**Hand-over after the visit: battery hexacopter with camera and load hook**

The customer is a start-up that inspects masts and lines and wants to bring small loads to crews on site. They need a six-rotor drone that folds, carries a stabilised camera and drops a load on command. Ten aircraft should be with pilot users this season, then 50 a year. Expect changes after the first flights.

- **Load:** 6 kg on a ring of up to 8 mm bar, let go by radio while it hangs, also in a 1.5 g pull-up.
- **Flight time:** 15 minutes of hover with the full load, a fifth of the charge left.
- **Mass:** under 25 kg at take-off, load included, to stay in their permit class.
- **Transport:** it stands on its own legs in a van bay 1.9 m long, 1.0 m wide and 0.75 m high, with propellers on. One person folds it without tools or loose parts.
- **Landing:** a level touchdown at 1.2 m/s with the full load must leave nothing bent.
- **Camera:** they have chosen a 12 V zoom block, 45 mm wide, 46 mm high, 78 mm long, 170 g. It must look 140° to either side, and from 10° above level to straight down.
- **Batteries:** they own chargers and packs: 44.4 V, 8 Ah, 193 × 76 × 66 mm, 1.95 kg, with XT90 plugs. Some packs are 2 mm over size. Changing packs must need no tools.
- **Weather:** drizzle, dust and wet grass.
- **Repair:** a damaged arm is swapped as a tested unit.

They can pay about €9,000 to build each aircraft, and no more than €15,000 for all tooling. Processes and suppliers are open.

---

**Fifteen minutes with 6 kg**

I start with the hover, because it sets the rotor size, and the rotors set everything else. I allow 15 kg for the aircraft, so it takes off at 21 kg, or 206 N, and each of six rotors lifts 34 N.

With 29 inch propellers (736 mm) each disc has 0.425 m². The induced speed is √(34.3 / (2 × 1.225 × 0.425)) = 5.7 m/s, so the ideal power is 206 × 5.7 = 1.18 kW. With a figure of merit of 0.65 and drives of 82%, that is 2.2 kW. Two packs hold 710 Wh; four fifths of that lasts 15 minutes. A 24 inch propeller would make a neater aircraft, but power rises by 29/24 to 2.7 kW and the time falls below 13 minutes. A single pack saves 2 kg and gives about 9 minutes. So it is 29 inch and two packs in parallel.

The motors stand 800 mm from the centre and from each other, which leaves 64 mm between propeller circles. Hover takes about 1.3 N m at 2,240 rpm. I buy complete 8010 outrunners rated 1.6 N m, 2.6 N m at peak. Lift grows with speed squared, so 3,170 rpm gives about 69 N each, twice the loaded weight. I size the structure for 72 N. Every second rotor turns the other way.

**Folding under 0.75 m**

The arms are 519 to 594 mm from hinge to motor. Folded down, they would need legs over 594 mm, and with the 191 mm from arm plane to antenna top the aircraft would no longer fit the bay. Folded up, they overshoot it too. So the arms swing level, all the same way round the hull, on upright pins. Four swing 90° and two 120°, to lie along the flanks. The order matters: one corner arm gives way half folded, the others go home, and it follows last.

The lock is the hard part. 72 N at 0.6 m is 43 N m. A hinge pin would have to take that over a 12.6 mm tongue, some 3.4 kN on play that wears. I take the hinge out of the load path instead. The pivot sits 15.5 mm beside the arm's axis, and a collar, a union nut with a coarse 48 × 3 mm thread, draws the arm's knuckle against the end of the root. It stays on the arm: four turns free it, and it slides back to a screw head. The bushes have 0.25 mm of play, so the faces close before the pin bears; undone, the arm droops about 1°. A wave washer brakes the swing.

Roots and knuckles are turned from 7075 bar, hollowed for the cable and then milled. The arm tubes are bought carbon, 40 × 36 mm, high modulus. Strength is no issue (41 N m on 2.16 cm³ is 19 MPa, or up to some 150 MPa beside a screw hole, as the fibres run mostly lengthwise, where such tubes bear several hundred); stiffness is. The rotors shake at 32 to 37 Hz between empty and loaded hover and their blades at twice that, and I want the arms' first modes in between. An aluminium tube has about a third of the stiffness and would pull them down towards the rotors.

**Hub, hull and the money**

Two 2 mm plates, 42 mm apart, hold the six roots, with six cross webs between them. An arm's 50 N m becomes about 1.1 kN in each plate, shared by four M4 screws. Carbon sheet would be lighter, but 21 kg against 25 leaves room, and the cost aim decides for laser-cut 7075. It decides the hull as well: two vacuum-formed ASA shells on simple moulds, not laid-up carbon. Only the motor pods get an injection mould, since 300 bowls and 300 cowls are needed each year; it has to be ordered first. The gimbal's links, the camera case, skid tees and battery hoops are printed in PA12 powder, so they can change after the pilot flights.

Two arches of 18 × 2 mm 7075 tube, 210 mm apart, reach down to skids 776 mm apart. The touchdown brings ½ × 21 × 1.2² = 15 J. I estimate that the four legs store about 26 J before they yield.

The packs slide in from the tail through two flared hoops, and two straps close the rear. Their centre lies 32 mm behind the hub's: 3.9 kg × 32 mm roughly balances the 0.7 kg gimbal 203 mm ahead.

**Camera and hook**

The camera hangs under the nose on three hollow-shaft servo motors of 0.12 N m. The zoom block's centre lies 13 mm ahead of the tilt axis, which asks 0.02 N m, and its case adds a little. Pan covers 160° each way, tilt 15° up to 90° down. The leads run through the shafts, so a lug meets a post at 165° before they can wind up. Four soft silicone balls carry the gimbal, and an inertial unit in the camera case steadies it.

The hook is an 8 mm steel bolt across a fork with a throat 10 mm wide and 11 mm high. A servo draws the bolt back 16 mm through a crank and link. At 1.5 g the load pulls 88 N. That bends the shut bolt with at most 88 × 10 / 4 = 220 N mm, or 4.4 MPa, and the rails with about 20 MPa; both yield at about 200 MPa or more. The worst moment comes when the bolt's tip leaves the far side of the fork: the near side then carries it alone, 5 mm from the ring, with reactions of 105 and 17 N. Dry, with friction of 0.6, that asks 0.6 × (88 + 105 + 17) = 126 N, or about 1.2 N m on the 10 mm crank. The servo is rated 0.7 N m and peaks at 2 N m, which will do for so short a pull. The unit sits on two 12 mm rails under the tray.

**Wiring, assembly, repair**

Loaded hover draws 50 A, 25 A a pack, through XT90 sockets rated 45 A. Each pack has a 60 A fuse and a switch, and each arm a 25 A fuse, on one distribution board between the plates. Slit rubber grommets grip the arm leads on both sides of the hinge, and the slack lies in the hollow root.

Board and belly cover go onto the lower plate first, then the gimbal. Arms are finished and tested on the bench, set on the plate and plugged in. The upper plate closes the hub; landing gear, flight controller, canopy, packs and propellers follow. An arm comes off with its root and plugs, its lower screws reached through holes in the belly cover. The board lifts out through a hatch.

**Against the brief**

- Load and release: to be tested. By hand sums the hook holds and opens at 88 N, but the arm joints carry the pull-up too, and their collars are only hand-tight.
- 15 minutes: to be tested. The sum gives 15 with nothing over. If rotors and drives take 3.4 kW, it is 10, so a thrust stand comes first.
- Under 25 kg: met at an estimated 21 kg; weigh the first one.
- Van bay: met, 0.91 × 1.72 m set slightly askew, 0.65 m high.
- Folding without tools or loose parts: missed for now, and hand-tight collars must pass the test below. The washers hold the arms only on ground within about 4° of level, so straps are needed for carrying. They must be sewn to the legs, so as not to be loose parts, and hold all six arms in a moving van too. How to stow them in flight has to be worked out first: the two arms that fold across nose and tail lie some 200 mm from the nearest leg, so a strap round one needs about 390 mm, and a propeller passes 340 mm from there.
- Touchdown: to be drop tested.
- Camera angles: tilt met; the view to the side met when level, but not everywhere when looking down. Pan turns 160° each way. With all tray posts 88 mm from the middle, one would stand 8 mm off the lens's axis at 140°, and the level view, zoomed in, would be clear only to about 130°. So the front posts stand 75 mm out and 123 mm behind the pan axis. The lens's axis passes their middle at 123 × cos 50° − 75 × sin 50° = 21.6 mm, and their skin at 16.6 mm. The tray's corners and the leg saddles are cut back to leave 16 mm as well, which is what the leg below leaves. At worst that shades the outer 2 mm of the lens's 36 mm mouth. Looking down to the side or rear, the camera still meets legs and skids at some angles; there the pilot must turn the aircraft. That stays open: the customer has to be asked whether it will do, and if not, legs and skids must move. At full roll with the camera looking down, only about 0.3 mm remains under the pan arm, and powder printing can err by as much, so the roll needs a lower limit and printed parts need checking there.
- Packs: met, 2 mm over size included, and changed by hand. Both must be charged alike, as a full one can overheat a flat one. So each pack feeds the motors through a MOSFET switch on the distribution board, whose parts the model doesn't draw. Both switches close only when the motors are armed, and only if the packs are within 0.5 V of each other. With some 40 mΩ in each pack, about 6 A can then flow between them, less than the 8 A of a normal charge. Nothing opens the switches in flight. A bench test with a full and a flat pack must prove them.
- Drizzle, dust and wet grass: to be tested. Seam and arm roots are sealed, but the belly has drains and vents, and the motors rely on varnish.
- Arm swap: met, with packs, canopy and the flight controller's bridge off. Some lower screws of the side and rear arms need a short key, as the battery tray reaches under them.
- Cost and tooling: not costed. Sheet aluminium, formed shells, printed parts and catalogue motors serve them, but the parts must still be priced against €9,000 and all moulds against €15,000. Nor is it shown that ten aircraft can be ready this season: suppliers must give their lead times, the pod mould's first.

Two doubts remain about vibration. Keeping the whole joint face shut at 43 N m would take about 4 kN, more than a hand-tight collar gives. The thread still holds the arm (25 N per mm of rim is 14 MPa of shear on a single turn, against some 200 for 6061), but the joint may gape and soften, and the collar may work loose. An arm could then fail over people, so each collar needs a sprung catch that a thumb can lift. Where it can grip has to be worked out, as the collar's skirt is 1.25 mm thick and the root's wall 1.75 mm. So has the spacing of its notches: with 24 to the turn, falling back by one would slacken the joint by 0.125 mm. I also expect one frame mode near 34 Hz, in which the motors hardly move. A tap test with hand-tight collars, each motor pulled up by a soft cord with 34 N as in loaded hover, must settle both. If the rotors rouse either, the joint's face must be widened or the frame stiffened. A tethered run in loaded hover, with full thrust for seconds at a time, must prove the catches.

The model that follows still lacks the catches and the sewn straps. The catches hold up its release; the straps can be added to a finished aircraft, but before a customer carries it.

design.py (build123d, millimetres) builds the pieces and their assembly, and ends with product, the parts list, where each made piece names the folder of its shop programs. Its other words: bodies: what moves as one, the first standing still; joins: how the copies of a body hold; joints: a tree, each at 0 in the pose drawn; stops: copies that meet at the end of a range; loops: pins that close a linkage; order: each copy with the way it comes from, and how far; show: about six seconds of the product at work; carries: the load of its use; yearly: how many are made in a year; spec: the ratings, loads, sizes and flows of such a product; drives: what moves each axis; tools: tool points with their payload; balances: it walks, flies, swims or balances; harnesses: wires and cables with their ends, holds and runs, cut to length. Part 1 of 4:

FILE: design.py
"""Folding industrial hexacopter with a camera gimbal and a load release. The nose points to -y."""
import math
from functools import cache

from build123d import *


# Layout. Heights count from the plane of the arms.
ARM_Z = 460
MOTOR_R = 800
ARMS = range(6)
ARM_STEP = 60
SIDE_ARMS, CORNER_ARMS = (0, 3), (1, 2, 4, 5)
FLANK_ARMS = (2, 5)  # these fold along the flanks of the hull
SIDE_PIVOT, CORNER_PIVOT = 206, 281
PIVOT_R = [SIDE_PIVOT if k in SIDE_ARMS else CORNER_PIVOT for k in ARMS]
BLADE_ANGLES = (105, 141, 33, 65, 125, 49)
PLATE_T, PLATE_Z = 2, 21
DECK_Z = PLATE_Z + PLATE_T
SHELL_WALL, SEAM, CANOPY_POST, BELLY_POST = 1.5, 0.5, 50, 6
WASHER_T = 0.5  # rubber washers under the shell screws
THINNING = 0.8  # of the wall, in the screw wells
LEAD_IN = 0.8  # on printed pieces
BELLY_H = DECK_Z + BELLY_POST + SHELL_WALL - SEAM

# Shells, as level sections: z, nose, tail, half width, fullness in front, fullness behind (2 is an ellipse)
DOME = [(0, 256, 192, 104, 2, 3.5), (20, 251, 190, 102, 2, 3.5), (40, 238, 185, 100, 2, 3.5), (58, 217, 176, 97, 2.1, 3.5),
        (73, 189, 163, 92, 2.3, 3.5), (85, 156, 145, 83, 2.4, 3.4), (93, 122, 124, 71, 2.4, 3.2), (99, 86, 97, 55, 2.3, 2.9),
        (103, 48, 58, 33, 2.2, 2.5), (104.5, 17, 21, 12, 2, 2)]
SHOULDER = [(0, 205, 210, 113, 4.5, 4.5), (10, 204, 209, 112, 4.5, 4.5), (20, 202, 207, 110, 4.5, 4.5),
            (26, 199, 204, 107, 4.5, 4.5), (31, 192, 197, 100, 4.5, 4.5), (34, 180, 184, 91, 4.5, 4.5)]
BROW = [(86, 119, 30, 64, 2.5, 2), (93, 114, 28, 60, 2.5, 2), (99, 109, 26, 56, 2.5, 2), (102, 100, 22, 50, 2.5, 2)]
BELLY = [(0, 205, 210, 113, 4.5, 4.5), (10, 204, 209, 112, 4.5, 4.5), (21, 202, 207, 110, 4.5, 4.5),
         (26.5, 198, 203, 106, 4.5, 4.5), (BELLY_H, 191, 196, 99, 4.5, 4.5)]
CHIN = [(0, 256, 150, 104, 2, 2), (10, 255, 149, 103, 2, 2), (20, 252, 147, 101, 2, 2), (26.5, 246, 143, 96, 2, 2), (BELLY_H, 238, 136, 89, 2, 2)]
CUFF_R, CUFF_SINK, CUFF_HOLE = 32, 2, 51
CUFF_AT = [95 if k in SIDE_ARMS else 180 for k in ARMS]
SEAL_LIP, SEAL_WEB = (0.7, 4), 0.8  # T-section sponge strip in the seam
SLEEVE, SLEEVE_AT, SLEEVE_L, SLEEVE_SLANT = (51.4, 1.2), 13, 15, 15  # seals a root in its cuff
SLEEVE_ROLL = (-90, 0, 180) * 2  # the sleeve's long side lies where the hull reaches furthest
CANOPY_SCREWS = [(x, y) for x in (-76, 76) for y in (-105, 119)]
WELL_Z, WELL_D, WELL_R = DECK_Z + CANOPY_POST + THINNING * SHELL_WALL, 9, 12
LAMP_W, LAMP_T, LAMP_Z, LAMP_FEED = 6, 2, (2, 61), Vector(0, -224.6, 52)

# Centre frame
POSTS = [(s * x, y) for s in (-1, 1) for x, y in ((75, -80), (88, 86))]  # the front ones stand clear of the camera's view at 140 degrees
POST_D, POST_STUD = 10, 10
WEBS = [(x, y, 90) for x in (-99, 99) for y in (-71.5, 71.5)] + [(0, y, 0) for y in (-140, 140)]  # x, y and angle of the cross braces
WEB_PITCH, WEB_T, WEB_BAR, WEB_FOOT, WEB_THREAD, WEB_DRILL = 90, 6, 4, (7, 10.5), 7, 8.5
BELLY_SCREWS = [(x, y) for x in (-42, 42) for y in (-158, 152)]
INLETS = [(x, 176) for x in (-30, 30)]  # battery sockets
INLET, INLET_PITCH = (23, 12), 33  # XT90 panel socket
BUTTON_AT = (0, 155)
COAX_HOLES = [(x, 68) for x in (-88, 88)]
SERVO_LEAD_HOLE, LEAD_HOLE_D = (-88, -68), 10
CLINCH_D, STUD_L = 4.2, 6  # M3 self-clinching nuts and the studs that go into them
HATCH = (116, 204)  # the board lifts out through the hatch
BRIDGE_HALF = [(26, -48), (52, -90), (83, -90), (83, 16), (72, 46), (78, 78), (96, 78), (96, 94), (52, 94), (26, 48)]
TIES = [(x, -150) for x in (-10, 10)]  # cable ties for the gimbal
VENTS = [(x, y) for x in (-30, -15, 0, 15, 30) for y in (-135, -120)]

# Folding joint: x runs outward from the upright pivot, and the arm swings toward +y.
# The collar is a union nut: it draws the knuckle onto the end of the closed root, and covers the hinge, which carries the arm only while it is undone.
ROOT_D, ROOT_X, ROOT_FLAT_END, BARREL_END = 49.5, -136, -100, -23.5
ROOT_SCREWS = [(x, y) for x in (-129, -108) for y in (-9, 9)]
ROOT_W, ROOT_FILLET = 36, 8  # between the plates
CABLE_BORE, ROOT_ROOMS = 33, [(46, -97, -26), (41, -26, -12)]  # diameter, start and end of the rooms that take the cable's slack
PIVOT_Y, PIVOT_D, PIVOT_L, PIVOT_PLAY, LUG_R, LUG_PLAY = 15.5, 5, 24, 0.25, 5.5, 0.3  # the pivot's play lets the tongue swing free and the end faces close
BUTT_X, TONGUE_W, TONGUE_END, TONGUE_FILLET = -LUG_R, 11, 12, 3.5
BUSH_D, BUSH_L, BUSH_FLANGE, WAVE_GAP = 7, 5, (10, 0.8), 0.7
BUSH_Z = TONGUE_W / 2 + BUSH_FLANGE[1]
FORK_Z = (-BUSH_Z, BUSH_Z + WAVE_GAP)
WAY_D, WAY_FLAT, WAY_FILLET, KNUCKLE_FLOOR = 40, 7.5, 5.5, 16  # the cable's way past the hinge
THREAD_D, THREAD_PITCH, THREAD_X, THREAD_END, NECK_D = 48, 3, -20.5, -10.5, 45.2  # a stub trapezoidal thread, which bears grit and locks itself
THREAD_ANGLE, THREAD_TIP, THREAD_DEPTH, THREAD_PLAY = 30, 1.2, 1.2, 0.14
FLANGE_D, CONE_X = 45.8, 14  # the collar's lip bears on a 45 degree cone
COLLAR_D, COLLAR_NECKS, COLLAR_X, COLLAR_GRIP, COLLAR_END, COLLAR_TRAVEL = 57, (52.5, 47), -25, (-9, 3), 23, 43
GRIP_RINGS, GRIP_RING_D, GRIP_COVE, EDGE_BREAK = (-5, -1), 56, 3, 0.4
LIP_BORE, LAND_D, O_RING, O_RING_X, O_RING_SEAT, GROOVE_W = 40.6, 40.3, (37.5, 1.5), 20, 38.1, 2  # the O-ring brakes the tightened collar
FOLD, FLANK_FOLD = 90, 120
FOLDS = [FLANK_FOLD if k in FLANK_ARMS else FOLD for k in ARMS]

# Arm tube and its plug: the plug's x counts from the motor's axis
TUBE_D, TUBE_WALL, TUBE_END = 40, 2, -72
SPIGOT_D, KNUCKLE_SPIGOT, PLUG_SPIGOT = 35.85, 60, 35
KNUCKLE_SCREW = COLLAR_END + COLLAR_TRAVEL + 3.5  # its head stops the undone collar
PLUG_SCREW, SCREW_BORE, SCREW_LAND, PLUG_PAD = -80, 29, 4, 3
DOWEL_D, PLUG_PIN_L = 3, 5  # the pin clocks the plug while its bond cures
PLUG_END, PLUG_FLAT, PLUG_BORE, PLUG_COLLAR = -46, 10, 16, 2
PLUG_SCREWS = [(x, y) for x in (-63, -51) for y in (-11, 11)]
GROMMET_D, GROMMET_T, GROMMET_HOLE, GROMMET_SLIT = CABLE_BORE + 0.4, 6, 7, 0.2
GROMMET_X = (-121.5, 76, -104)  # in root, knuckle and plug

# Pod, as sections across the arm: x, half width, top, bottom, fullness above, fullness below
POD = [(-88, 21.8, 21.8, 21.8, 2, 2), (-74, 23, 22, 22, 2.3, 2.1), (-59, 27, 22, 23, 3, 2.3), (-44, 34, 21, 24, 3.6, 2.6),
       (-29, 42, 19, 25, 4.2, 2.9), (-14, 46.5, 17.5, 26, 4.8, 3.1), (0, 48, 17, 26, 5, 3.2)]
POD_WALL, POD_MOUTH, POD_DRAFT, SHUT_OFF = 1.6, 88.6, 1, 3
POD_SCREWS = [(x, s * y, z) for x, y, z in ((-42, 27, 7), (28, 28, 0)) for s in (-1, 1)]  # where the bosses of bowl and cowl meet
POD_WELL, POD_SEAT, POD_BOSS, POD_RIB, POD_LUG_Z = 5, 2, 5, 1.2, 9
POD_POST, POD_POST_SEAT, POD_POST_WELL = (37, 0), PLUG_FLAT - 2, 6.2  # keeps the pod centred on the bell
MOTOR_PLATE_T, MOTOR_PLATE_D = 5, 48
ESC, ESC_PITCH = (46, 28, 13), 54

# Motor: z counts from the underside of its base
MOTOR_Z = PLUG_FLAT + MOTOR_PLATE_T
MOTOR_D, BASE_D, BASE_T = 87, 84, 2.5
MOTOR_PCD, TOWER_D, STATOR_Z, TOWER_Z = 32, 43, 9, 19
STATOR_D, SLOTS, POLES, AIR_GAP, RING_BORE, RING_Z = 80, 24, 28, 0.4, 84.4, 4
BASE_VENT_D, BASE_VENT_R, BASE_VENTS = 16, 31, 8
SHAFT_D, SHAFT_Z, PILOT_L, MOTOR_THREAD = 10, 2, 7, 8.5
BELL_SKIRT, BELL_WEB, BELL_TOP, BELL_SEAT, BELL_HUB = 22, 27, 29, 32, 32
BELL_VENT_D, BELL_VENT_R, BELL_VENTS = 4, 21, 12

# Propeller, 29 x 9.5 inch: radius, chord, leading edge ahead of the axis, pitch angle, thickness
BLADE = [(12, 22, 11, 0, 7), (34, 27, 13, 10, 7.5), (60, 41, 18, 19, 6.5), (88, 63, 27, 20, 5.5), (118, 73, 31, 18, 5), (160, 71, 32, 14, 4.4),
         (210, 64, 30, 10, 3.8), (260, 55, 26, 8, 3.2), (310, 44, 21, 7, 2.5), (345, 35, 16, 6, 2), (361, 29, 13, 6, 1.7), (368, 18, 6, 6, 1.2)]
PROP_HUB_D, PROP_HUB_T, PROP_PCD, PROP_PLATE_T = 34, 9, 23, 2
LOCK_WASHER_T = 0.5

# Landing gear and battery tray
LEG_D, LEG_WALL, LEG_Y, LEG_Z, LEG_FLAT, LEG_R, LEG_BEND = 18, 2, 105, -121, 96, 275, 78
SKID_D, SKID_WALL, SKID_L = 18, 1, 944
FOOT_D, FOOT_L, FOOT_END = 25, 145, 4
SKID_Z = FOOT_D / 2 - ARM_Z
LEG_WAY = Vector(math.cos(math.radians(LEG_BEND)), 0, -math.sin(math.radians(LEG_BEND)))
KNEE = Vector(LEG_FLAT - LEG_R * LEG_WAY.Z, 0, LEG_Z - LEG_R * (1 - LEG_WAY.X))
SHIN = (SKID_Z - KNEE.Z) / LEG_WAY.Z
SKID_X = KNEE.X + SHIN * LEG_WAY.X
TEE_D, TEE_L, TEE_H, TEE_SEAT = 25, 48, 52, 12
PLUNGER_THREAD, PLUNGER_PIN, PLUNGER_HOLE, PLUNGER_STROKE, PLUNGER_H = 8, 4, 5, 4, 7  # indexing plungers; they only retain, as the leg stands on the tee's seat
SKID_LOCK_Z, SKID_LOCK_THREAD, TEE_INSERT = 30, 12, (9, 10)
SKID_LOCK_SEAT = LEG_D / 2 + 0.3 + SKID_LOCK_THREAD
TRAY_Z, TRAY_Y, PAD_T = LEG_Z + 12, (-124, 136), 5
PACK, PACK_R, PACK_X, PACK_Y = (76, 193, 66), 5, 41, 32  # 12S 8 Ah packs
PACK_FRONT, PACK_REAR = PACK_Y - PACK[1] / 2, PACK_Y + PACK[1] / 2
PACK_Z = TRAY_Z + PLATE_T + PAD_T
STRAP_W, STRAP_T, STRAP_Z = 20, 1, (30, 52)
HOOP_L, HOOP_WALL, HOOP_PLAY, HOOP_FOOT = 18, 2.5, 0.3, 12  # the printed hoops that the packs slide through
# Packs come up to 2 mm over size: the straps draw them to the hoops' middle wall, and the foam pads take up their height
HOOP_MOUTH = PACK[0] + 2 + HOOP_PLAY
HOOP_MOUTH_X = PACK_X - HOOP_PLAY + (HOOP_MOUTH - PACK[0]) / 2
HOOP_W = 2 * (HOOP_MOUTH_X + HOOP_WALL) + HOOP_MOUTH
GUIDE_Y, STOP_Y, STOP_WALL = 42, PACK_FRONT + HOOP_L / 2, (4, 24)
GUIDE_SCREWS = [(x, GUIDE_Y) for x in (-85, 85)]
STOP_SCREWS = [(x, STOP_Y + 4) for x, _ in GUIDE_SCREWS] + [(0, PACK_FRONT - 7)]
SADDLE_L, CLAMP_W, CLAMP_PITCH, CLAMP_GAP = 120, 34, 26, 0.4
RAIL_D, RAIL_WALL, RAIL_X, RAIL_Z, HANGER_T, HANGER_Z = 12, 1.5, 36, LEG_Z - 22, 18, LEG_Z - 33
RAIL_BORE = RAIL_D + 0.2
ANTENNA_BEND, ANTENNA_D, ANTENNA_L, ANTENNA_DROP, ANTENNA_STEM = 17, 9, 62, 16, 7

# Load release: a slider-crank whose link lies on the bolt's axis. 6 kg at 1.5 g ask 1.2 N m of the servo, even dry.
RELEASE_T, RELEASE_TOP, RELEASE_STEP, RELEASE_FOOT, FORK_X = 12, RAIL_Z + 11, RAIL_Z - 10, RAIL_Z - 27, -14
FORK_GAP, THROAT = 10, 11  # the room above the bolt, for rings and snap hooks to 8 mm
BOLT_D, BOLT_Z, BOLT_X, BOLT_TRAVEL, BOLT_SLIT = 8, RAIL_Z - 19, (-10.5, 25.5), 16, (2.5, 7.2)
DRIVE_X, DRIVE_PIN_D, DRIVE_PIN_L, LINK_L, LINK_EYE, LINK_W, CRANK_R, CRANK_T = 22, 3, 10, 27, 6.6, 4, 10, 4
CRANK_SWING = 2 * math.degrees(math.asin(BOLT_TRAVEL / 2 / CRANK_R))
LINK_DROP = CRANK_R * (1 - math.cos(math.radians(CRANK_SWING / 2))) / 2
LINK_ANGLE = math.degrees(math.asin(LINK_DROP / LINK_L))
HORN_X, HORN_Z = DRIVE_X + math.sqrt(LINK_L ** 2 - LINK_DROP ** 2) + BOLT_TRAVEL / 2, BOLT_Z + LINK_DROP - CRANK_R
HORN_Y, HORN_PITCH = 5.5, 14
SERVO, SERVO_H, SERVO_FLANGE, SERVO_Z, SERVO_HOLES, SERVO_POST = (20, 40), 38, (27, 2.5), HORN_Z + 10, (10, 48), 15  # standard servo case
SERVO_Y = RELEASE_T / 2 + SERVO_POST
CRANK_WINDOW, CRANK_FRAME = (25, 42), (33, 56)

# Gimbal: the pan motor sits in the nose, the roll motor behind the camera and the tilt motor beside it
PAN_Y, TILT_Z = -203, -97
PAN_RANGE, ROLL_RANGE, TILT_RANGE = [-160, 160], [-30, 30], [-15, 90]
GIMBAL_MOTOR_D, GIMBAL_STATOR, GIMBAL_MOTOR_L, GIMBAL_BORE, GIMBAL_PCD = 42, 12, 23, 9, 28
GIMBAL_SOCKETS, ROLL_TURN, TILT_TURN = (0, 90), 45, -90  # bus in and bus out; the stators are turned so that both lie free under their lids
# Hollow silicone balls (neck, wall): the controller swings on them at 19 Hz and the gimbal at 15, well under the rotors' 32 Hz
DAMPER_D, DAMPER_H, DECK_DAMPER, GIMBAL_DAMPER = 16, 10, (6, 0.7), (7, 1.6)
GIMBAL_DAMPERS, DAMPER_EAR = [(x, y) for x in (-26, 26) for y in (-20, 42)], 12
PAN_Z = DAMPER_H - PLATE_Z
# A lug on the pan arm meets a post under the gimbal plate at 165 degrees each way, so that no hand can wind up the leads in the shaft
PAN_STOP_R, PAN_POST_D, PAN_POST_L, PAN_POST_THREAD, PAN_LUG = 25, 6, 20, 8, (7, 5, 7)
PAN_POST_ROOM = PAN_POST_D + 6  # in lower plate and belly cover, for the gimbal's sway

# Pan arm, yoke and camera: places count from where the pan and tilt axes cross
CAMERA_W, CAMERA_Y, CAMERA_Z, CAMERA_CHIN, CAMERA_WALL = 66, (-62, 36), (-26, 27), 11, 2
CAMERA_SWING = 38  # the camera's back is rounded to pass the yoke
YOKE_W, YOKE_WALL, COVER_WALL, MOTOR_WALL = 47, 2, 1.6, 3
YOKE_X, YOKE_TOP, HOUSING_R = (CAMERA_W / 2 + GIMBAL_MOTOR_L, 75), 30, 5
BEAM_W, YOKE_T, TUNNEL_W, TUNNEL_WALL = 26, 12, 12, 1.5  # the hollow beams of pan arm and yoke
YOKE_BACK = (CAMERA_SWING + 2, CAMERA_SWING + 2 + YOKE_T)
ROLL_X, ROLL_Y, ROLL_Z = 12, YOKE_BACK[1] + GIMBAL_MOTOR_L, 4  # the roll axis lies toward the tilt motor, to balance it
PAN_ARM_T, PAN_ARM_W, PAN_ARM_BACK, PAN_ARM_FILLET = (8, 16), 38, 92, 12  # thin at the hub, where the camera rolls under it
PAN_ARM_SLANT = -math.degrees(math.atan2(ROLL_X, ROLL_Y + MOTOR_WALL))
PAN_ARM_Z = (ROLL_Z - 7.5, PAN_Z - GIMBAL_MOTOR_L - TILT_Z)  # its housing passes over the battery tray
PAN_ARM_SCREWS = [(x, z) for x in (ROLL_X - 14.5, ROLL_X + 14.5) for z in (25, 56)]
YOKE_SCREWS = [(-19, 25.5), (19, 25.5), (0, -19)]
COVER_SCREW_X, COVER_LUG = 49, (12, 15)  # length and underside of the lug that carries the tilt cover
YOKE_TIE, PAN_ARM_TIE = (66.5, 17.5, ROLL_Z), (ROLL_X, 84.5, 40)  # tops of the tie bridges
CAMERA_SCREWS = [(-56, -19), (-56, 22), (31, -10), (31, 10)]
BLOCK, BLOCK_Y, BLOCK_SCREWS = (45, 78, 46), -52, [(0, y) for y in (-30, 10)]  # zoom block
WINDOW, WINDOW_Z = (58, 44, 1.5), 1
BLOCK_Z = WINDOW_Z - BLOCK[2] / 2
# The gimbal is steadied by the camera's own inertial unit, as the flight controller can't feel it sway on its dampers
INERTIAL, INERTIAL_AT, INERTIAL_RIM, INERTIAL_PLAY = (4, 20, 16), Vector(CAMERA_W / 2 - CAMERA_WALL, -34, 0), 1.5, 0.3

# Mast and satellite head
MAST_Y, MAST_Z, MAST_L, MAST_D, MAST_FOOT, MAST_THREAD, MAST_BORE, MAST_STUD = 135, 95, 73, 22, 30, 12, 8, 11
HEAD, HEAD_H, HEAD_BASE_T, HEAD_LEDGE = (50, 80), 20, 3, 10
HEAD_SCREWS = [(0, y) for y in (-32, 32)]
MAST_PIN_Y, MAST_PIN_L, MAST_PIN_OUT = -10, 8, 2.8  # a dowel at each end of the mast keeps the compass on the nose
RECEIVER_PEGS = [(x, -12) for x in (-15, 15)]

# Avionics
BOARD = [(42, -62), (42, 62), (12.6, 79), (-12.6, 79), (-42, 62), (-42, -62), (-12.6, -79), (12.6, -79)]
BOARD_T, BOARD_POST = 1.6, 15
BOARD_Z = BOARD_POST - PLATE_Z
BOARD_SCREWS = [(x, y) for x in (-36, 36) for y in (-32, 32)]
BATTERY_PADS = [(s * x, y) for s in (-1, 1) for x, y in ((5.5, 72), (15.6, 60))]  # plus and minus of each pack
SIDE_OUTLET, CORNER_OUTLET = (42, 0), (74.7, 4)  # board edge along the arm, and the socket's offset from its axis
SIGNAL_OFFSET, SIGNAL_SIDE = 14, (1, 1, -1, 1, 1, -1)
FC, FC_DECK = (44, 64, 18), (60, 92)
FC_DAMPERS = [(x, y) for x in (-24, 24) for y in (-40, 40)]
FC_SCREWS = [(-17, -26), (17, -26), (0, 26)]
BRIDGE_Z = DECK_Z + PLATE_T
FC_Z = BRIDGE_Z + DAMPER_H + PLATE_T
RADIO, RADIO_X, RADIO_Y, SMA_X, SMA_L = (40, 44, 14), 21.5, 128, 12, 3
# JST GH sockets of the cased units: pins, x, end face (-1 is the front), z
FC_PORTS = {"outputs": (12, -7, -1, 9), "supply": (6, 10, -1, 9), "receiver": (3, -13, 1, 5), "button": (2, 0, 1, 5), "telemetry": (5, 13, 1, 5),
            "satellite": (8, 0, 1, 13)}
RECEIVER_PORTS = {"commands": (3, 10, -1, 6)}
LINK_PORTS = {"telemetry": (5, -12, -1, 6), "supply": (6, 0, -1, 6)}

UP = (Align.CENTER, Align.CENTER, Align.MIN)
CUT = Mode.SUBTRACT
X, Y, Z = Vector(1, 0, 0), Vector(0, 1, 0), Vector(0, 0, 1)


def polar(radius, count, start=0):
    """Points on a circle."""
    return [(radius * math.cos(a), radius * math.sin(a)) for a in (math.radians(start + 360 * k / count) for k in range(count))]


def on_arm(k, x, y=0):
    """A point x along and y beside arm k, in plan."""
    p = Vector(x, y).rotate(Axis.Z, ARM_STEP * k)
    return p.X, p.Y


ROOT_HOLES = [on_arm(k, PIVOT_R[k] + x, y) for k in ARMS for x, y in ROOT_SCREWS]
WEB_HOLES = [tuple(Vector(x, y) + X.rotate(Axis.Z, angle) * (s * WEB_PITCH / 2))[:2] for x, y, angle in WEBS for s in (-1, 1)]
BRIDGE_HOLES = [on_arm(k, SIDE_PIVOT + x, y) for k in SIDE_ARMS for x, y in ROOT_SCREWS[:2]]
MOTOR_HOLES, PROP_HOLES, GIMBAL_HOLES = polar(MOTOR_PCD / 2, 4, 45), polar(PROP_PCD / 2, 4, 45), polar(GIMBAL_PCD / 2, 4, 45)
INLET_HOLES = [(x + s * INLET_PITCH / 2, y) for x, y in INLETS for s in (-1, 1)]
CLAMP_HOLES = [(x, y) for x in (-RAIL_X, RAIL_X) for y in (-CLAMP_PITCH / 2, CLAMP_PITCH / 2)]
TRAY_HOLES = [(x, y + s * LEG_Y) for s in (-1, 1) for x, y in CLAMP_HOLES]
SERVO_SCREWS = [(HORN_X + a * SERVO_HOLES[0] / 2, SERVO_Z + b * SERVO_HOLES[1] / 2) for a in (-1, 1) for b in (-1, 1)]


def boss(d, at, way, length, mode=Mode.ADD):
    """A cylinder that starts at a point."""
    add(Solid.make_cylinder(d / 2, length, Plane(at, z_dir=way)), mode=mode)


def bore(d, at, way, depth):
    boss(d, at, way, depth, CUT)


def block(xs, ys, zs, mode=Mode.ADD):
    """A box between two values of each coordinate."""
    add(Solid.make_box(xs[1] - xs[0], ys[1] - ys[0], zs[1] - zs[0], Plane((xs[0], ys[0], zs[0]))), mode=mode)


def span(width, middle=0):
    return middle - width / 2, middle + width / 2


def turned(profile, axis=Axis.Z, mode=Mode.ADD):
    """Revolves a half section of (diameter, place along the axis)."""
    points = [(d / 2, 0, h) if axis == Axis.Z else (h, 0, d / 2) for d, h in profile]
    revolve(Face(Wire.make_polygon(points)), axis, mode=mode)


def oval(a, b, n, angle):
    """A point of a superellipse with half axes a and b."""
    c, s = math.cos(math.radians(angle)), math.sin(math.radians(angle))
    r = (abs(c) ** n + abs(s) ** n) ** (-1 / n)
    return a * r * c, b * r * s


def level_sections(rows, wall=0, count=32):
    """The sections of a shell's rows, moved inward by wall, square to the skin."""
    rings = [[Vector(*(oval(w, tail, nt, t) if t < 180 else oval(w, nose, nn, t)), z) for t in ((90 + 360 * i / count) % 360 for i in range(count))]
             for z, nose, tail, w, nn, nt in rows]
    faces, last = [], len(rings) - 1
    for k, ring in enumerate(rings):
        below, above = rings[max(k - 1, 0)], rings[min(k + 1, last)]
        normals = [(ring[(i + 1) % count] - ring[i - 1]).cross(above[i] - below[i]).normalized() for i in range(count)]
        drop = wall * (0 if k == 0 else 1 if k == last else sum(n.Z for n in normals) / count)
        points = [p - Z * drop - Vector(n.X, n.Y) * ((wall - drop * n.Z) / (1 - n.Z ** 2)) for p, n in zip(ring, normals)]
        faces.append(Face(Wire(Edge.make_spline(points, periodic=True, parameters=list(range(count + 1))))))
    return faces


# Shells

def cuffs(wall, sink=CUFF_SINK):
    """The swellings round the arm roots."""
    with BuildPart() as cuff:
        with Locations((0, 0, -sink)):
            Sphere(CUFF_R - wall, rotation=(0, 90, 0))
        split(bisect_by=Plane.XY)
    with Locations(*[Rot(0, 0, ARM_STEP * k) * Pos(CUFF_AT[k], 0, 0) for k in ARMS]):
        add(cuff.part)


@cache
def canopy_form(wall):
    with BuildPart() as form:
        for rows in (DOME, SHOULDER, BROW):
            loft(level_sections(rows, wall))
        cuffs(wall)
        with BuildPart() as seat:
            with Locations((0, MAST_Y, MAST_Z - 30)):
                Cone(MAST_FOOT / 2 + 12 - wall, MAST_FOOT / 2 + 2 - 0.7 * wall, 30 - wall, align=UP)
            fillet(seat.edges().sort_by(Axis.Z)[-1], 3 - wall)
        with BuildSketch(Plane.XY.offset(WELL_Z - THINNING * wall)):
            with Locations(*[Pos(x, y) * Rot(0, 0, math.degrees(math.atan2(y / 3, x))) * Pos(WELL_R - WELL_D / 2, 0) for x, y in CANOPY_SCREWS]):
                Circle(WELL_R + 0.6 * wall)
        extrude(amount=25, taper=-28, mode=CUT)
    return form.part


@cache
def belly_form(wall):
    """Drawn as it is formed, floor upward."""
    with BuildPart() as form:
        for rows in (BELLY, CHIN):
            loft(level_sections(rows, wall))
        cuffs(wall, CUFF_SINK + SEAM)
    return form.part


ARM_HOLES = [(CUFF_HOLE, Vector(*on_arm(k, CUFF_AT[k] + CUFF_R + 4)), -Vector(*on_arm(k, 1)), CUFF_R + 4) for k in ARMS]
CANOPY_HOLES = [(3.4, Vector(x, y, WELL_Z + 1), -Z, 5) for x, y in CANOPY_SCREWS] + [
    (MAST_THREAD + 0.1, Vector(0, MAST_Y, MAST_Z + 1), -Z, 8), (DOWEL_D + 0.1, Vector(0, MAST_Y + MAST_PIN_Y, MAST_Z + 1), -Z, 5),
    (5, LAMP_FEED + (Z - Y) * 2, (Y - Z).normalized(), 9)]
BELLY_HOLES = [(d, Vector(-x, y, BELLY_H + 1), -Z, 5) for d, spots in (
    (3.4, BELLY_SCREWS), (POST_D + 1, POSTS), (27, INLETS), (16, [BUTTON_AT]), (LEAD_HOLE_D, COAX_HOLES + [SERVO_LEAD_HOLE]),
    (8, VENTS), (2 * PAN_STOP_R + PAN_POST_ROOM, [(0, PAN_Y)])) for x, y in spots]
BELLY_HOLES += [(9, Vector(x, y, BELLY_H + 1), -Z, 11) for x, y in ROOT_HOLES]  # drains, and the way to the lower root screws


def formed_shell(form, wall, holes):
    (rim, *outside), (mouth, *inside) = (form(w).faces().sort_by(Axis.Z) for w in (0, wall))
    with BuildPart() as shell:
        add(Solid(Shell([*outside, *inside, Face(rim.outer_wire(), [mouth.outer_wire()])])))
        add([Solid.make_cylinder(d / 2, depth, Plane(at, z_dir=way)) for d, at, way, depth in holes], mode=CUT)
    return shell.part


def make_canopy():
    return formed_shell(canopy_form, SHELL_WALL, ARM_HOLES + CANOPY_HOLES)


def make_belly_cover():
    through_all = [(d, at, way, BELLY_H + 2) for d, at, way, _ in BELLY_HOLES]
    return formed_shell(belly_form, SHELL_WALL, ARM_HOLES + through_all)


@cache
def rim(wall):
    """The hull's outline at the seam."""
    with BuildSketch() as outline:
        for rows in (DOME, SHOULDER):
            add(level_sections(rows, wall)[0])
        with Locations(*[on_arm(k, CUFF_AT[k]) for k in ARMS]):
            Circle(CUFF_R - wall)
    return outline.sketch


def hull_seal(k):
    """The strip between arm k and the next, about the middle of the seam."""
    lip, height = SEAL_LIP
    with BuildPart() as seal:
        for inner, tall in ((0, height), (SHELL_WALL + 0.5, SEAL_WEB)):
            with BuildSketch() as band:
                add(rim(-lip))
                add(rim(inner), mode=CUT)
                with Locations(on_arm(k + 0.5, CUFF_HOLE)):
                    Polygon((0, 0), on_arm(k, 300), on_arm(k + 1, 300), align=None, mode=Mode.INTERSECT)
            extrude(band.sketch, tall / 2, both=True)
    return seal.part


def make_rear_seal():
    return hull_seal(0)


def make_tail_seal():
    return hull_seal(1)


def make_nose_seal():
    return hull_seal(4)


def make_front_seal():
    return hull_seal(5)


def make_root_sleeve():
    d, wall = SLEEVE
    with BuildPart() as sleeve:
        boss(d, (0, 0, 0), X, 2 * SLEEVE_L)
        bore(d - 2 * wall, (0, 0, 0), X, 2 * SLEEVE_L)
        split(bisect_by=Plane((SLEEVE_L, 0, 0), z_dir=X.rotate(Axis.Z, -SLEEVE_SLANT)), keep=Keep.BOTTOM)
    return sleeve.part


def make_nose_lamp():
    with BuildPart() as lamp:
        loft(level_sections(DOME, -LAMP_T))
        block(span(LAMP_W), (-300, 0), LAMP_Z, Mode.INTERSECT)
        loft(level_sections(DOME, 0.2), mode=CUT)
    return lamp.part


def pod_section(row, wall, side, half=False):
    """What lies above (side 1) or below (-1) the parting, leaning in from it."""
    x, w, top, bottom, above, below = row
    high, fullness, lean = (top if side > 0 else bottom) - wall, above if side > 0 else below, math.tan(math.radians(POD_DRAFT))
    quarter = [oval(w - wall, high, fullness, t) for t in range(0, 91, 10)]
    edges = [Edge.make_spline([Vector(x, s * y * (1 - lean * z / w), side * z) for y, z in quarter], [Vector(0, -s * lean, side) * quarter[1][1], Y * -s * quarter[-2][0]],
                              parameters=list(range(len(quarter))), scale=False) for s in (1, -1)]
    closing = [edges[0] @ 1, (x, 0, 0), edges[0] @ 0] if half else [edges[1] @ 0, edges[0] @ 0]
    return Face(Wire([*edges[:1 if half else 2], *Wire.make_polygon(closing, close=False).edges()]))


@cache
def pod_form(wall, side):
    with BuildPart() as form:
        loft([pod_section(row, wall, side) for row in POD])
        revolve(pod_section(POD[-1], wall, side, half=True), Axis((0, 0, 0), -Z), 180)
        split(bisect_by=Plane((POD[0][0] + 0.2, 0, 0), z_dir=X.rotate(Axis.Y, side * SHUT_OFF)))
    return form.part


def drafted(d, at, way, length, draft=POD_DRAFT, mode=Mode.ADD):
    """A cone that widens from a point."""
    add(Solid.make_cone(d / 2, d / 2 + length * math.tan(math.radians(draft)), length, Plane(at, z_dir=way)), mode=mode)


# Place, top, seat of the screw's head, well and hole of each of the bowl's bosses
BOWL_BOSSES = [((x, y), z, z - POD_SEAT, POD_WELL, 2.5) for x, y, z in POD_SCREWS] + [(POD_POST, PLUG_FLAT, POD_POST_SEAT, POD_POST_WELL, 3.4)]
POD_DEPTH = 40


def make_pod_bowl():
    with BuildPart() as room:
        add(pod_form(POD_WALL, -1))
        for spot, top, _, well, _ in BOWL_BOSSES:
            drafted(well + 2 * POD_RIB, (*spot, top), -Z, POD_DEPTH, mode=CUT)
    with BuildPart() as bowl:
        add(pod_form(0, -1))
        add(room.part, mode=CUT)
        for spot, top, seat, well, hole in BOWL_BOSSES:
            if top:
                drafted(well + 2 * POD_RIB, (*spot, top), -Z, top)
            drafted(well, (*spot, seat), -Z, POD_DEPTH, mode=CUT)
            bore(hole, (*spot, seat), Z, top - seat)
        drafted(8, (PLUG_SCREW, 0, -TUBE_D / 2 - PLUG_PAD), Z, PLUG_PAD, SHUT_OFF)
        bore(3.4, (PLUG_SCREW, 0, 0), -Z, POD_DEPTH)
        with BuildSketch(Plane.XY.offset(-15)):  # cooling slots
            with GridLocations(8, 0, 5, 1):
                SlotOverall(30, 3, rotation=90)
        extrude(amount=-15, mode=CUT)
    return bowl.part


def make_pod_cowl():
    """The inner bosses hang from the roof; the outer ones stand under the motor, each on a rib."""
    with BuildPart() as room:
        add(pod_form(POD_WALL, 1))
        for x, y, z in POD_SCREWS:
            drafted(POD_BOSS, (x, y, z), Z, POD_DEPTH, mode=CUT)
            with BuildSketch(Pos(x, y, z) * Rot(0, 0, math.degrees(math.atan2(y, max(x, 0))))):
                Rectangle(12, POD_RIB, align=(Align.MIN, Align.CENTER))
            extrude(amount=POD_DEPTH, taper=-POD_DRAFT, mode=CUT)
    with BuildPart() as cowl:
        add(pod_form(0, 1))
        add(room.part, mode=CUT)
        drafted(POD_MOUTH, (0, 0, POD_LUG_Z), Z, POD_DEPTH, SHUT_OFF, CUT)
        for x, y, z in POD_SCREWS:
            drafted(1.6, (x, y, z + POD_LUG_Z), -Z, POD_LUG_Z, 0.7, CUT)
    return cowl.part


def blade_section(row, hand):
    r, chord, lead, angle, thick = row
    stations = [(0.04, 0.27), (0.15, 0.45), (0.32, 0.5), (0.55, 0.42), (0.8, 0.24), (1, 0.06)]  # along the chord, half thickness
    camber = 0.03 * chord * min(angle, 6) / 6
    skin = [(s, -t) for s, t in stations[::-1]] + [(0, 0)] + stations
    points = [Vector(r, lead - s * chord, t * thick + camber * (4 * s * (1 - s) - 0.7)).rotate(Axis.X, angle) for s, t in skin]
    rise = PROP_HUB_T / 2 + 3 * min(max(r - 34, 0) / 54, 1)
    points = [Vector(p.X, hand * p.Y, p.Z + rise) for p in points]
    return Face(Wire([Edge.make_spline(points, parameters=list(range(len(points)))), Edge.make_line(points[-1], points[0])]))


def propeller(hand):
    with BuildPart() as blade:
        loft([blade_section(row, hand) for row in BLADE])
    with BuildPart() as prop:
        Cylinder(PROP_HUB_D / 2, PROP_HUB_T, align=UP, rotation=(0, 0, 90))
        with PolarLocations(0, 2):
            add(blade.part)
        bore(SHAFT_D + 0.05, (0, 0, 0), Z, PROP_HUB_T)
        for x, y in PROP_HOLES:
            bore(3.2, (x, y, 0), Z, PROP_HUB_T)
    return prop.part


def make_propeller_ccw():
    return propeller(1)


def make_propeller_cw():
    """Every second rotor turns the other way, so that the torques cancel."""
    return propeller(-1)


# Folding joint and arm

def slot_end(fold):
    """Where the floor of the root's fork lies, so that its rim stops the tongue at this angle."""
    a = math.radians(fold)
    return ((NECK_D / 2 - PIVOT_Y) * math.cos(a) - LUG_R) / math.sin(a)


def cable_way(d):
    """A round opening with a flat toward the hinge."""
    with BuildSketch() as opening:
        Circle(d / 2)
        split(bisect_by=Plane.YZ.offset(WAY_FLAT), keep=Keep.BOTTOM)
        fillet(opening.vertices(), WAY_FILLET)
    return opening.sketch


def thread_groove(crest_d, floor_d, start, turns):
    """Cuts a right-handed groove about X, which passes over the axis at start."""
    flare = THREAD_DEPTH * math.tan(math.radians(THREAD_ANGLE / 2))
    corners = [(floor_d, THREAD_TIP / 2), (crest_d + (crest_d - floor_d) / 4, THREAD_TIP / 2 + 1.25 * flare)]
    section = Face(Wire.make_polygon([(d / 2, 0, s * half) for s in (1, -1) for d, half in corners[::s]]))
    turn = Solid.sweep(section, Edge.make_helix(THREAD_PITCH, THREAD_PITCH, crest_d / 2), is_frenet=True)
    for k in range(turns):
        add(Plane((start + k * THREAD_PITCH, 0, 0), x_dir=Z, z_dir=X) * turn, mode=CUT)


ROOT_FLOOR_D, ROOT_GROOVE = THREAD_D - 2 * THREAD_DEPTH, THREAD_X - 1
THREAD_CHAMFER = (THREAD_D - NECK_D) / 2
ROOT_NOSE = [(NECK_D, LUG_R), (NECK_D, THREAD_END), (THREAD_D, THREAD_END - THREAD_CHAMFER), (THREAD_D, THREAD_X + THREAD_CHAMFER)]
ROOT_SHOULDER = [(THREAD_D, BARREL_END), (ROOT_D, BARREL_END - 0.8)]


def arm_root(fold):
    with BuildPart() as root:
        turned([(CABLE_BORE, ROOT_X + 0.5), (CABLE_BORE + 1, ROOT_X), (ROOT_D - 1, ROOT_X), (ROOT_D, ROOT_X + 0.5), *ROOT_SHOULDER[::-1],
                (NECK_D, BARREL_END), (NECK_D, THREAD_X), *ROOT_NOSE[::-1], (0, LUG_R), (0, ROOT_ROOMS[-1][2]),
                *[(d, x) for d, start, end in ROOT_ROOMS[::-1] for x in (end, start)], (CABLE_BORE, ROOT_ROOMS[0][1])], Axis.X)
        thread_groove(THREAD_D, ROOT_FLOOR_D, ROOT_GROOVE, 4)
        with BuildSketch():
            with Locations((BUTT_X, 0)):
                Rectangle(ROOT_D, ROOT_D, align=(Align.MIN, Align.CENTER))
            SlotCenterPoint((BUTT_X, PIVOT_Y), (0, PIVOT_Y), 2 * LUG_R, mode=CUT)
            with Locations(*[(ROOT_FLAT_END, s * (ROOT_W / 2 + 10)) for s in (-1, 1)]):
                RectangleRounded(60, 20, ROOT_FILLET, align=(Align.MAX, Align.CENTER))
        extrude(amount=ROOT_D, both=True, mode=CUT)
        block((slot_end(fold), LUG_R), (0, ROOT_D), FORK_Z, CUT)
        extrude(Plane.YZ.offset(BUTT_X) * cable_way(WAY_D), ROOT_ROOMS[-1][2] - BUTT_X, mode=CUT)
        for s in (-1, 1):
            block((BUTT_X, LUG_R), (0, ROOT_D), span(10, s * (PIVOT_L / 2 + 5)), CUT)
            block((ROOT_X, ROOT_FLAT_END), span(ROOT_D), span(10, s * (PLATE_Z + 5)), CUT)
            for x, y in ROOT_SCREWS:
                bore(4, (x, y, 0), Z * s, PLATE_Z)
        bore(PIVOT_D - 0.02, (0, PIVOT_Y, -PIVOT_L / 2), Z, PIVOT_L)
    return root.part


def make_root():
    return arm_root(FOLD)


def make_flank_root():
    return arm_root(FLANK_FOLD)


BUSH_OUTSIDE = [(BUSH_D - 0.4, -BUSH_L), (BUSH_D + 0.03, 0.4 - BUSH_L), (BUSH_D + 0.03, 0), (BUSH_FLANGE[0], 0), BUSH_FLANGE]


def make_pivot_bush():
    with BuildPart() as bush:
        turned([(PIVOT_D + PIVOT_PLAY, -BUSH_L), *BUSH_OUTSIDE, (PIVOT_D + PIVOT_PLAY, BUSH_FLANGE[1])])
    return bush.part


def on_cone(d):
    return d, CONE_X + (FLANGE_D - d) / 2


KNUCKLE_END = COLLAR_END + KNUCKLE_SPIGOT
KNUCKLE_NECK = [on_cone(FLANGE_D), on_cone(LAND_D), (LAND_D, COLLAR_END - EDGE_BREAK), (LAND_D - 2 * EDGE_BREAK, COLLAR_END), (SPIGOT_D, COLLAR_END),
                (SPIGOT_D, KNUCKLE_END - 0.5), (SPIGOT_D - 1, KNUCKLE_END)]
KNUCKLE_MOUTH = [(CABLE_BORE + 0.8, KNUCKLE_END), (CABLE_BORE, KNUCKLE_END - 0.4), (CABLE_BORE, KNUCKLE_SCREW + SCREW_LAND + 2),
                 (SCREW_BORE, KNUCKLE_SCREW + SCREW_LAND)]
KNUCKLE_RIM = [(FLANGE_D - 2 * EDGE_BREAK, BUTT_X), (FLANGE_D, BUTT_X + EDGE_BREAK)]


def groove(d, x):
    """A ring groove about X, down to diameter d."""
    a, b = span(GROOVE_W, x)
    turned([(d, a), (d + 10, a), (d + 10, b), (d, b)], Axis.X, CUT)


def make_knuckle():
    with BuildPart() as knuckle:
        turned([(0, BUTT_X), *KNUCKLE_RIM, *KNUCKLE_NECK, *KNUCKLE_MOUTH, (SCREW_BORE, KNUCKLE_SCREW - SCREW_LAND), (CABLE_BORE, KNUCKLE_SCREW - SCREW_LAND),
                (CABLE_BORE, KNUCKLE_FLOOR), (0, KNUCKLE_FLOOR)], Axis.X)
        groove(O_RING_SEAT, O_RING_X)
        for d, floor in ((WAY_D, TONGUE_END), (SCREW_BORE, KNUCKLE_FLOOR)):
            extrude(Plane.YZ.offset(BUTT_X) * cable_way(d), floor - BUTT_X, mode=CUT)
        with BuildSketch(Plane.XZ.offset(LUG_R + LUG_PLAY - PIVOT_Y)):
            with Locations(*[(TONGUE_END, s * (TONGUE_W + FLANGE_D) / 2) for s in (-1, 1)]):
                RectangleRounded(FLANGE_D, FLANGE_D, TONGUE_FILLET, align=(Align.MAX, Align.CENTER))
        extrude(amount=-FLANGE_D, mode=CUT)
        with BuildSketch():
            with Locations((BUTT_X, PIVOT_Y)):
                Rectangle(COLLAR_END - BUTT_X, 2 * LUG_R, align=Align.MIN)
            SlotCenterPoint((COLLAR_END, PIVOT_Y), (0, PIVOT_Y), 2 * LUG_R, mode=CUT)
        extrude(amount=FLANGE_D, both=True, mode=CUT)
        bore(BUSH_D, (0, PIVOT_Y, -TONGUE_W / 2), Z, TONGUE_W)
        bore(4, (KNUCKLE_SCREW, 0, 0), -Z, TUBE_D)
    return knuckle.part


RELIEF_D, COLLAR_MINOR, SKIRT_BORE = THREAD_D + 0.8, THREAD_D - 2, ROOT_D + 0.5
COLLAR_FLOOR_D, COLLAR_GROOVE = COLLAR_MINOR + 2 * THREAD_DEPTH, ROOT_GROOVE - (THREAD_PITCH - THREAD_PLAY) / 2  # drawn tight, with the flanks bearing
COLLAR_RELIEF = (THREAD_END + 0.5, THREAD_END + 5)
COLLAR_OUTSIDE = [(COLLAR_NECKS[0] - 2 * EDGE_BREAK, COLLAR_X), (COLLAR_NECKS[0], COLLAR_X + EDGE_BREAK), (COLLAR_NECKS[0], COLLAR_GRIP[0] - 7),
                  (COLLAR_D, COLLAR_GRIP[0]), (COLLAR_D, COLLAR_GRIP[1]), (COLLAR_NECKS[1], COLLAR_END - 1), (COLLAR_NECKS[1] - 2, COLLAR_END)]
COLLAR_SKIRT = [(SKIRT_BORE + 2 * EDGE_BREAK, COLLAR_X), (SKIRT_BORE, COLLAR_X + EDGE_BREAK), (SKIRT_BORE, THREAD_X - 2), (COLLAR_MINOR, THREAD_X)]
COLLAR_LIP = [on_cone(COLLAR_MINOR), on_cone(LIP_BORE), (LIP_BORE, COLLAR_END - EDGE_BREAK), (LIP_BORE + 2 * EDGE_BREAK, COLLAR_END)]


def make_collar():
    start, end = COLLAR_RELIEF
    with BuildPart() as collar:
        turned([*COLLAR_OUTSIDE[::-1], *COLLAR_SKIRT, (COLLAR_MINOR, start - THREAD_CHAMFER), (RELIEF_D, start), (RELIEF_D, end), (COLLAR_MINOR, end),
                *COLLAR_LIP], Axis.X)
        thread_groove(COLLAR_MINOR, COLLAR_FLOOR_D, COLLAR_GROOVE, 5)
        with Locations(*[(x, 0, 0) for x in GRIP_RINGS]):
            Torus((GRIP_RING_D + GRIP_COVE) / 2, GRIP_COVE / 2, rotation=(0, 90, 0), mode=CUT)
    return collar.part


def make_collar_o_ring():
    with BuildPart() as o_ring:
        Torus(sum(O_RING) / 2 + 0.15, O_RING[1] / 2)
    return o_ring.part


def plunger_body(thread_length):
    """The origin is the face under the hexagon; the spring inside is not drawn."""
    with BuildPart() as body:
        with BuildSketch():
            RegularPolygon(5, 6, major_radius=False)
        extrude(amount=4)
        boss(PLUNGER_THREAD, (0, 0, -thread_length), Z, thread_length + PLUNGER_H)
        bore(PLUNGER_PIN + 0.05, (0, 0, -thread_length), Z, thread_length + PLUNGER_H)
    return body.part


def plunger_pin(thread_length):
    tip = -thread_length - PLUNGER_STROKE
    with BuildPart() as pin:
        turned([(0, tip), (PLUNGER_PIN - 0.8, tip), (PLUNGER_PIN, tip + 0.4), (PLUNGER_PIN, PLUNGER_H), (8, PLUNGER_H),
                (12, PLUNGER_H + 2.5), (12, PLUNGER_H + 4.5), (10, PLUNGER_H + 5.5), (0, PLUNGER_H + 5.5)])
    return pin.part


def tube_length(pivot):
    return MOTOR_R + TUBE_END - pivot - COLLAR_END


def arm_tube(pivot):
    """Sized to put the arms' first bending modes between the rotors' 32 to 37 Hz and their blades' 63 to 75; a tap test must confirm it."""
    pin = tube_length(pivot) + PLUG_SCREW - TUBE_END
    with BuildPart() as tube:
        with BuildSketch(Plane.YZ):
            Circle(TUBE_D / 2)
            Circle(TUBE_D / 2 - TUBE_WALL, mode=CUT)
        extrude(amount=tube_length(pivot))
        bore(4.2, (KNUCKLE_SCREW - COLLAR_END, 0, 0), -Z, TUBE_D)
        bore(DOWEL_D + 0.1, (pin, 0, 0), Z, TUBE_D)
        bore(3.6, (pin, 0, 0), -Z, TUBE_D)
    return tube.part


def make_side_tube():
    return arm_tube(SIDE_PIVOT)


def make_corner_tube():
    return arm_tube(CORNER_PIVOT)


# Landing gear

def make_leg_arch():
    foot = KNEE + LEG_WAY * (SHIN - TEE_SEAT)
    with BuildPart() as arch:
        with BuildLine() as path:
            Line((-LEG_FLAT, 0, LEG_Z), (LEG_FLAT, 0, LEG_Z))
            bend = TangentArc((LEG_FLAT, 0, LEG_Z), KNEE, tangent=X)
            shin = Line(KNEE, foot)
            mirror([bend, shin], Plane.YZ)
        with BuildSketch(Plane(foot, x_dir=Y, z_dir=LEG_WAY)):
            Circle(LEG_D / 2)
            Circle(LEG_D / 2 - LEG_WALL, mode=CUT)
        sweep(path=path.wire())
        for at in SKID_LOCK_HOLES:  # through both walls, so that a skid locks either way round
            bore(PLUNGER_HOLE, at, -Y, LEG_D)
    return arch.part


SKID_LOCK_HOLES = [Vector(s * (SKID_X - SKID_LOCK_Z * LEG_WAY.X), LEG_D / 2, SKID_Z - SKID_LOCK_Z * LEG_WAY.Z) for s in (-1, 1)]


def plain_tube(d, wall, length):
    with BuildPart() as tube:
        with BuildSketch(Plane.XZ):
            Circle(d / 2)
            Circle(d / 2 - wall, mode=CUT)
        extrude(amount=length / 2, both=True)
    return tube.part


def make_skid():
    return plain_tube(SKID_D, SKID_WALL, SKID_L)

def make_skid_tee():
    with BuildPart() as tee:
        boss(TEE_D, (0, -TEE_L / 2, 0), Y, TEE_L)
        chamfer(tee.edges().filter_by(GeomType.CIRCLE), 1)
        turned([(0, 0), (TEE_D - 1, 0), (TEE_D - 1, TEE_H - 3), (TEE_D - 3, TEE_H), (0, TEE_H)])
        boss(2 * PLUNGER_THREAD, (0, 0, SKID_LOCK_Z), Y, SKID_LOCK_SEAT)
        bore(SKID_D + 0.2, (0, -TEE_L / 2, 0), Y, TEE_L)
        for s in (-1, 1):
            drafted(SKID_D, Y * s * (TEE_L / 2 - LEAD_IN), Y * s, LEAD_IN, 45, CUT)
        turned([(0, TEE_SEAT), (LEG_D + 0.4, TEE_SEAT), (LEG_D + 0.4, TEE_H - 1), (LEG_D + 1.6, TEE_H), (0, TEE_H)], mode=CUT)
        bore(PLUNGER_THREAD + 0.3, (0, 0, SKID_LOCK_Z), Y, SKID_LOCK_SEAT)
        bore(TEE_INSERT[0], (0, SKID_LOCK_SEAT, SKID_LOCK_Z), -Y, TEE_INSERT[1])
    return tee.part


def make_skid_sleeve():
    with BuildPart() as sleeve:
        turned([(0, FOOT_END), (FOOT_D, FOOT_END), (FOOT_D, 12 - FOOT_L), (SKID_D + 2, -FOOT_L), (SKID_D - 0.5, -FOOT_L), (SKID_D - 0.5, 0), (0, 0)])
        fillet(sleeve.edges().filter_by(GeomType.CIRCLE).sort_by(Axis.Z)[-1], 5)
    return sleeve.part


def make_antenna_holder():
    """A saddle under the rear leg; the origin lies on the leg's centre line."""
    along = X.rotate(Axis.Y, ANTENNA_BEND)
    with BuildPart() as holder:
        boss(LEG_D + 4, along * -9, along, 18)
        split(bisect_by=Plane((0, 0, 0), z_dir=Z.rotate(Axis.Y, ANTENNA_BEND)), keep=Keep.BOTTOM)
        boss(ANTENNA_D + 4, (0, 0, -4), -Z, ANTENNA_DROP - 4)
        bore(LEG_D + 0.3, along * -15, along, 30)
        bore(ANTENNA_STEM + 0.1, (0, 0, -ANTENNA_DROP), Z, 5)
        drafted(ANTENNA_STEM, (0, 0, LEAD_IN - ANTENNA_DROP), -Z, LEAD_IN, 45, CUT)
        block((-ANTENNA_D, 0), span(2.6), (-ANTENNA_DROP, 5 - ANTENNA_DROP), CUT)  # way for the coax
    return holder.part


def make_antenna():
    with BuildPart() as antenna:
        turned([(0, 4.8), (ANTENNA_STEM, 4.8), (ANTENNA_STEM, 0), (ANTENNA_D, 0), (ANTENNA_D - 1, -ANTENNA_L), (0, -ANTENNA_L)])
        fillet(antenna.edges().filter_by(GeomType.CIRCLE).sort_by(Axis.Z)[0], 3)
    return antenna.part


# Mast

MAST_OUTSIDE = [(MAST_THREAD - 1.6, -MAST_STUD), (MAST_THREAD, 0.8 - MAST_STUD), (MAST_THREAD, 0), (MAST_FOOT, 0), (MAST_FOOT, 2), (MAST_D, 12),
                (MAST_D, MAST_L - 16), (MAST_FOOT, MAST_L - 2), (MAST_FOOT, MAST_L), (MAST_THREAD, MAST_L),
                (MAST_THREAD, MAST_L + MAST_STUD - 0.8), (MAST_THREAD - 1.6, MAST_L + MAST_STUD)]
MAST_PINS, MAST_PIN_DEPTH = [((0, MAST_PIN_Y, 0), Z), ((0, MAST_PIN_Y, MAST_L), -Z)], MAST_PIN_L - MAST_PIN_OUT + 1.5


def make_mast():
    with BuildPart() as mast:
        turned(MAST_OUTSIDE + [(MAST_BORE, MAST_L + MAST_STUD), (MAST_BORE, -MAST_STUD)])
        for at, inward in MAST_PINS:
            bore(DOWEL_D - 0.02, at, inward, MAST_PIN_DEPTH)
    return mast.part


def head_rows(*steps):
    """Sections of the oval head at (height, inset)."""
    return [(z, HEAD[1] / 2 - i, HEAD[1] / 2 - i, HEAD[0] / 2 - i, 2.6, 2.4) for z, i in steps]


def make_head_base():
    with BuildPart() as base:
        loft(level_sections(head_rows((0, 2), (HEAD_BASE_T, 0))))
        for x, y in RECEIVER_PEGS:  # ledges under the receiver
            block(span(3, x), span(30), (HEAD_BASE_T, HEAD_BASE_T + HEAD_LEDGE))
            boss(2, (x, y, HEAD_BASE_T + HEAD_LEDGE), Z, 2)
        bore(MAST_THREAD + 0.3, (0, 0, 0), Z, HEAD_BASE_T)
        bore(DOWEL_D + 0.2, (0, MAST_PIN_Y, 0), Z, HEAD_BASE_T)
        for x, y in HEAD_SCREWS:
            bore(2.5, (x, y, 0), Z, HEAD_BASE_T)
    return base.part


def make_head_cap():
    rows = head_rows((0, 0), (7, 0.3), (13, 1), (18, 4), (HEAD_H, 10))
    with BuildPart() as room:
        loft(level_sections(rows, 1.5))
        for x, y in HEAD_SCREWS:
            bore(6, (x, y, 0), Z, HEAD_H)
    with BuildPart() as cap:
        loft(level_sections(rows))
        add(room.part, mode=CUT)
        for x, y in HEAD_SCREWS:
            bore(1.7, (x, y, 0), Z, 8)
    return cap.part


# Gimbal

def yoke_side(x, inset=0):
    with BuildSketch(Plane.YZ.offset(x)) as side:
        Rectangle(YOKE_W - 2 * inset, YOKE_TOP - inset, align=(Align.CENTER, Align.MIN))
        fillet(side.vertices().sort_by(Axis.Y)[2:], HOUSING_R - inset)
        Circle(YOKE_W / 2 - inset)
    return side.sketch


def pan_arm_back(y, inset=0):
    low, high = PAN_ARM_Z
    with BuildSketch(Plane((ROLL_X, y, (low + high) / 2), x_dir=-X, z_dir=Y)) as back:
        RectangleRounded(PAN_ARM_W - 2 * inset, high - low - 2 * inset, HOUSING_R - inset)
    return back.sketch


def rotor_seat(face, thickness):
    """Cable hole and counterbores under a rotor; the plane looks into the piece."""
    bore(GIMBAL_BORE + 2, face.origin, face.z_dir, MOTOR_WALL)
    for u, v in GIMBAL_HOLES:
        bore(2.8, face.from_local_coords((u, v, 0)), face.z_dir, MOTOR_WALL)
        bore(5.6, face.from_local_coords((u, v, MOTOR_WALL)), face.z_dir, thickness - MOTOR_WALL)


def stator_seat(face, sockets):
    """Cable hole, screw holes and plug windows in the wall behind a stator; the plane looks into the motor."""
    with BuildSketch(face) as openings:
        Circle(GIMBAL_BORE / 2 + 0.5)
        with Locations(*GIMBAL_HOLES):
            Circle(1.4)
        with Locations(*[Rot(0, 0, angle) * Pos(GIMBAL_PCD / 2, 0) for angle in sockets]):
            Rectangle(7, 10)
    extrude(openings.sketch, -MOTOR_WALL, mode=CUT)


def tie_bridge(top, along, up, height):
    with Locations(Plane(top, x_dir=along, z_dir=-up)):
        Box(8, 3, height, align=UP)
        with Locations((0, 0, 1.5)):
            Box(4, 3, 2.5, align=UP, mode=CUT)


def make_pan_arm():
    """Reaches back from the pan motor, and down to the roll motor."""
    top, floor, (thin, thick) = PAN_ARM_Z[1], ROLL_Y + MOTOR_WALL, PAN_ARM_T
    middle, hub_r = (ROLL_X / 2, floor / 2), PAN_ARM_W / 2
    with BuildPart() as arm:
        with BuildSketch(Plane.YZ):
            side = Polygon((-hub_r, top), (-hub_r, top - thin), (hub_r, top - thin), (ROLL_Y, top - thick), (ROLL_Y, ROLL_Z), (floor, ROLL_Z), (floor, top), align=None)
            fillet(side.vertices().sort_by_distance((ROLL_Y, top - thick))[0], PAN_ARM_FILLET)
        extrude(amount=PAN_ARM_W, both=True)
        with BuildSketch():
            Circle(hub_r)
            SlotCenterPoint(middle, (0, 0), BEAM_W)
        extrude(amount=top, mode=Mode.INTERSECT)
        lug_xs, lug_ys = span(PAN_LUG[0]), span(PAN_LUG[1], -PAN_STOP_R)
        block(lug_xs, (lug_ys[0], 0), (top - thin, top))
        block(lug_xs, lug_ys, (top, top + PAN_LUG[2]))
        extrude(pan_arm_back(ROLL_Y), PAN_ARM_BACK - ROLL_Y)
        boss(PAN_ARM_W - 2, (ROLL_X, ROLL_Y, ROLL_Z), Y, MOTOR_WALL)
        extrude(pan_arm_back(floor, YOKE_WALL), PAN_ARM_BACK - floor, mode=CUT)
        with BuildSketch(Plane.XY.offset(top - YOKE_WALL)):
            SlotCenterPoint(middle, (0, 0), TUNNEL_W)
        extrude(amount=YOKE_WALL + TUNNEL_WALL - thin, mode=CUT)
        rotor_seat(Plane((0, 0, top), x_dir=X.rotate(Axis.Z, PAN_ARM_SLANT), z_dir=-Z), thin)
        stator_seat(Plane((ROLL_X, ROLL_Y, ROLL_Z), x_dir=X.rotate(Axis.Y, -ROLL_TURN), z_dir=-Y), GIMBAL_SOCKETS)
        tie_bridge(PAN_ARM_TIE, Z, Y, PAN_ARM_TIE[1] - floor)
        for x, z in PAN_ARM_SCREWS:
            boss(6, (x, floor, z), Y, PAN_ARM_BACK - floor)
            bore(1.7, (x, PAN_ARM_BACK, z), -Y, 9)
    return arm.part


def make_pan_arm_lid():
    with BuildPart() as lid:
        extrude(pan_arm_back(PAN_ARM_BACK), YOKE_WALL)
        chamfer(lid.faces().sort_by(Axis.Y)[-1].edges(), 0.8)
        for x, z in PAN_ARM_SCREWS:
            bore(2.5, (x, PAN_ARM_BACK, z), Y, YOKE_WALL)
    return lid.part
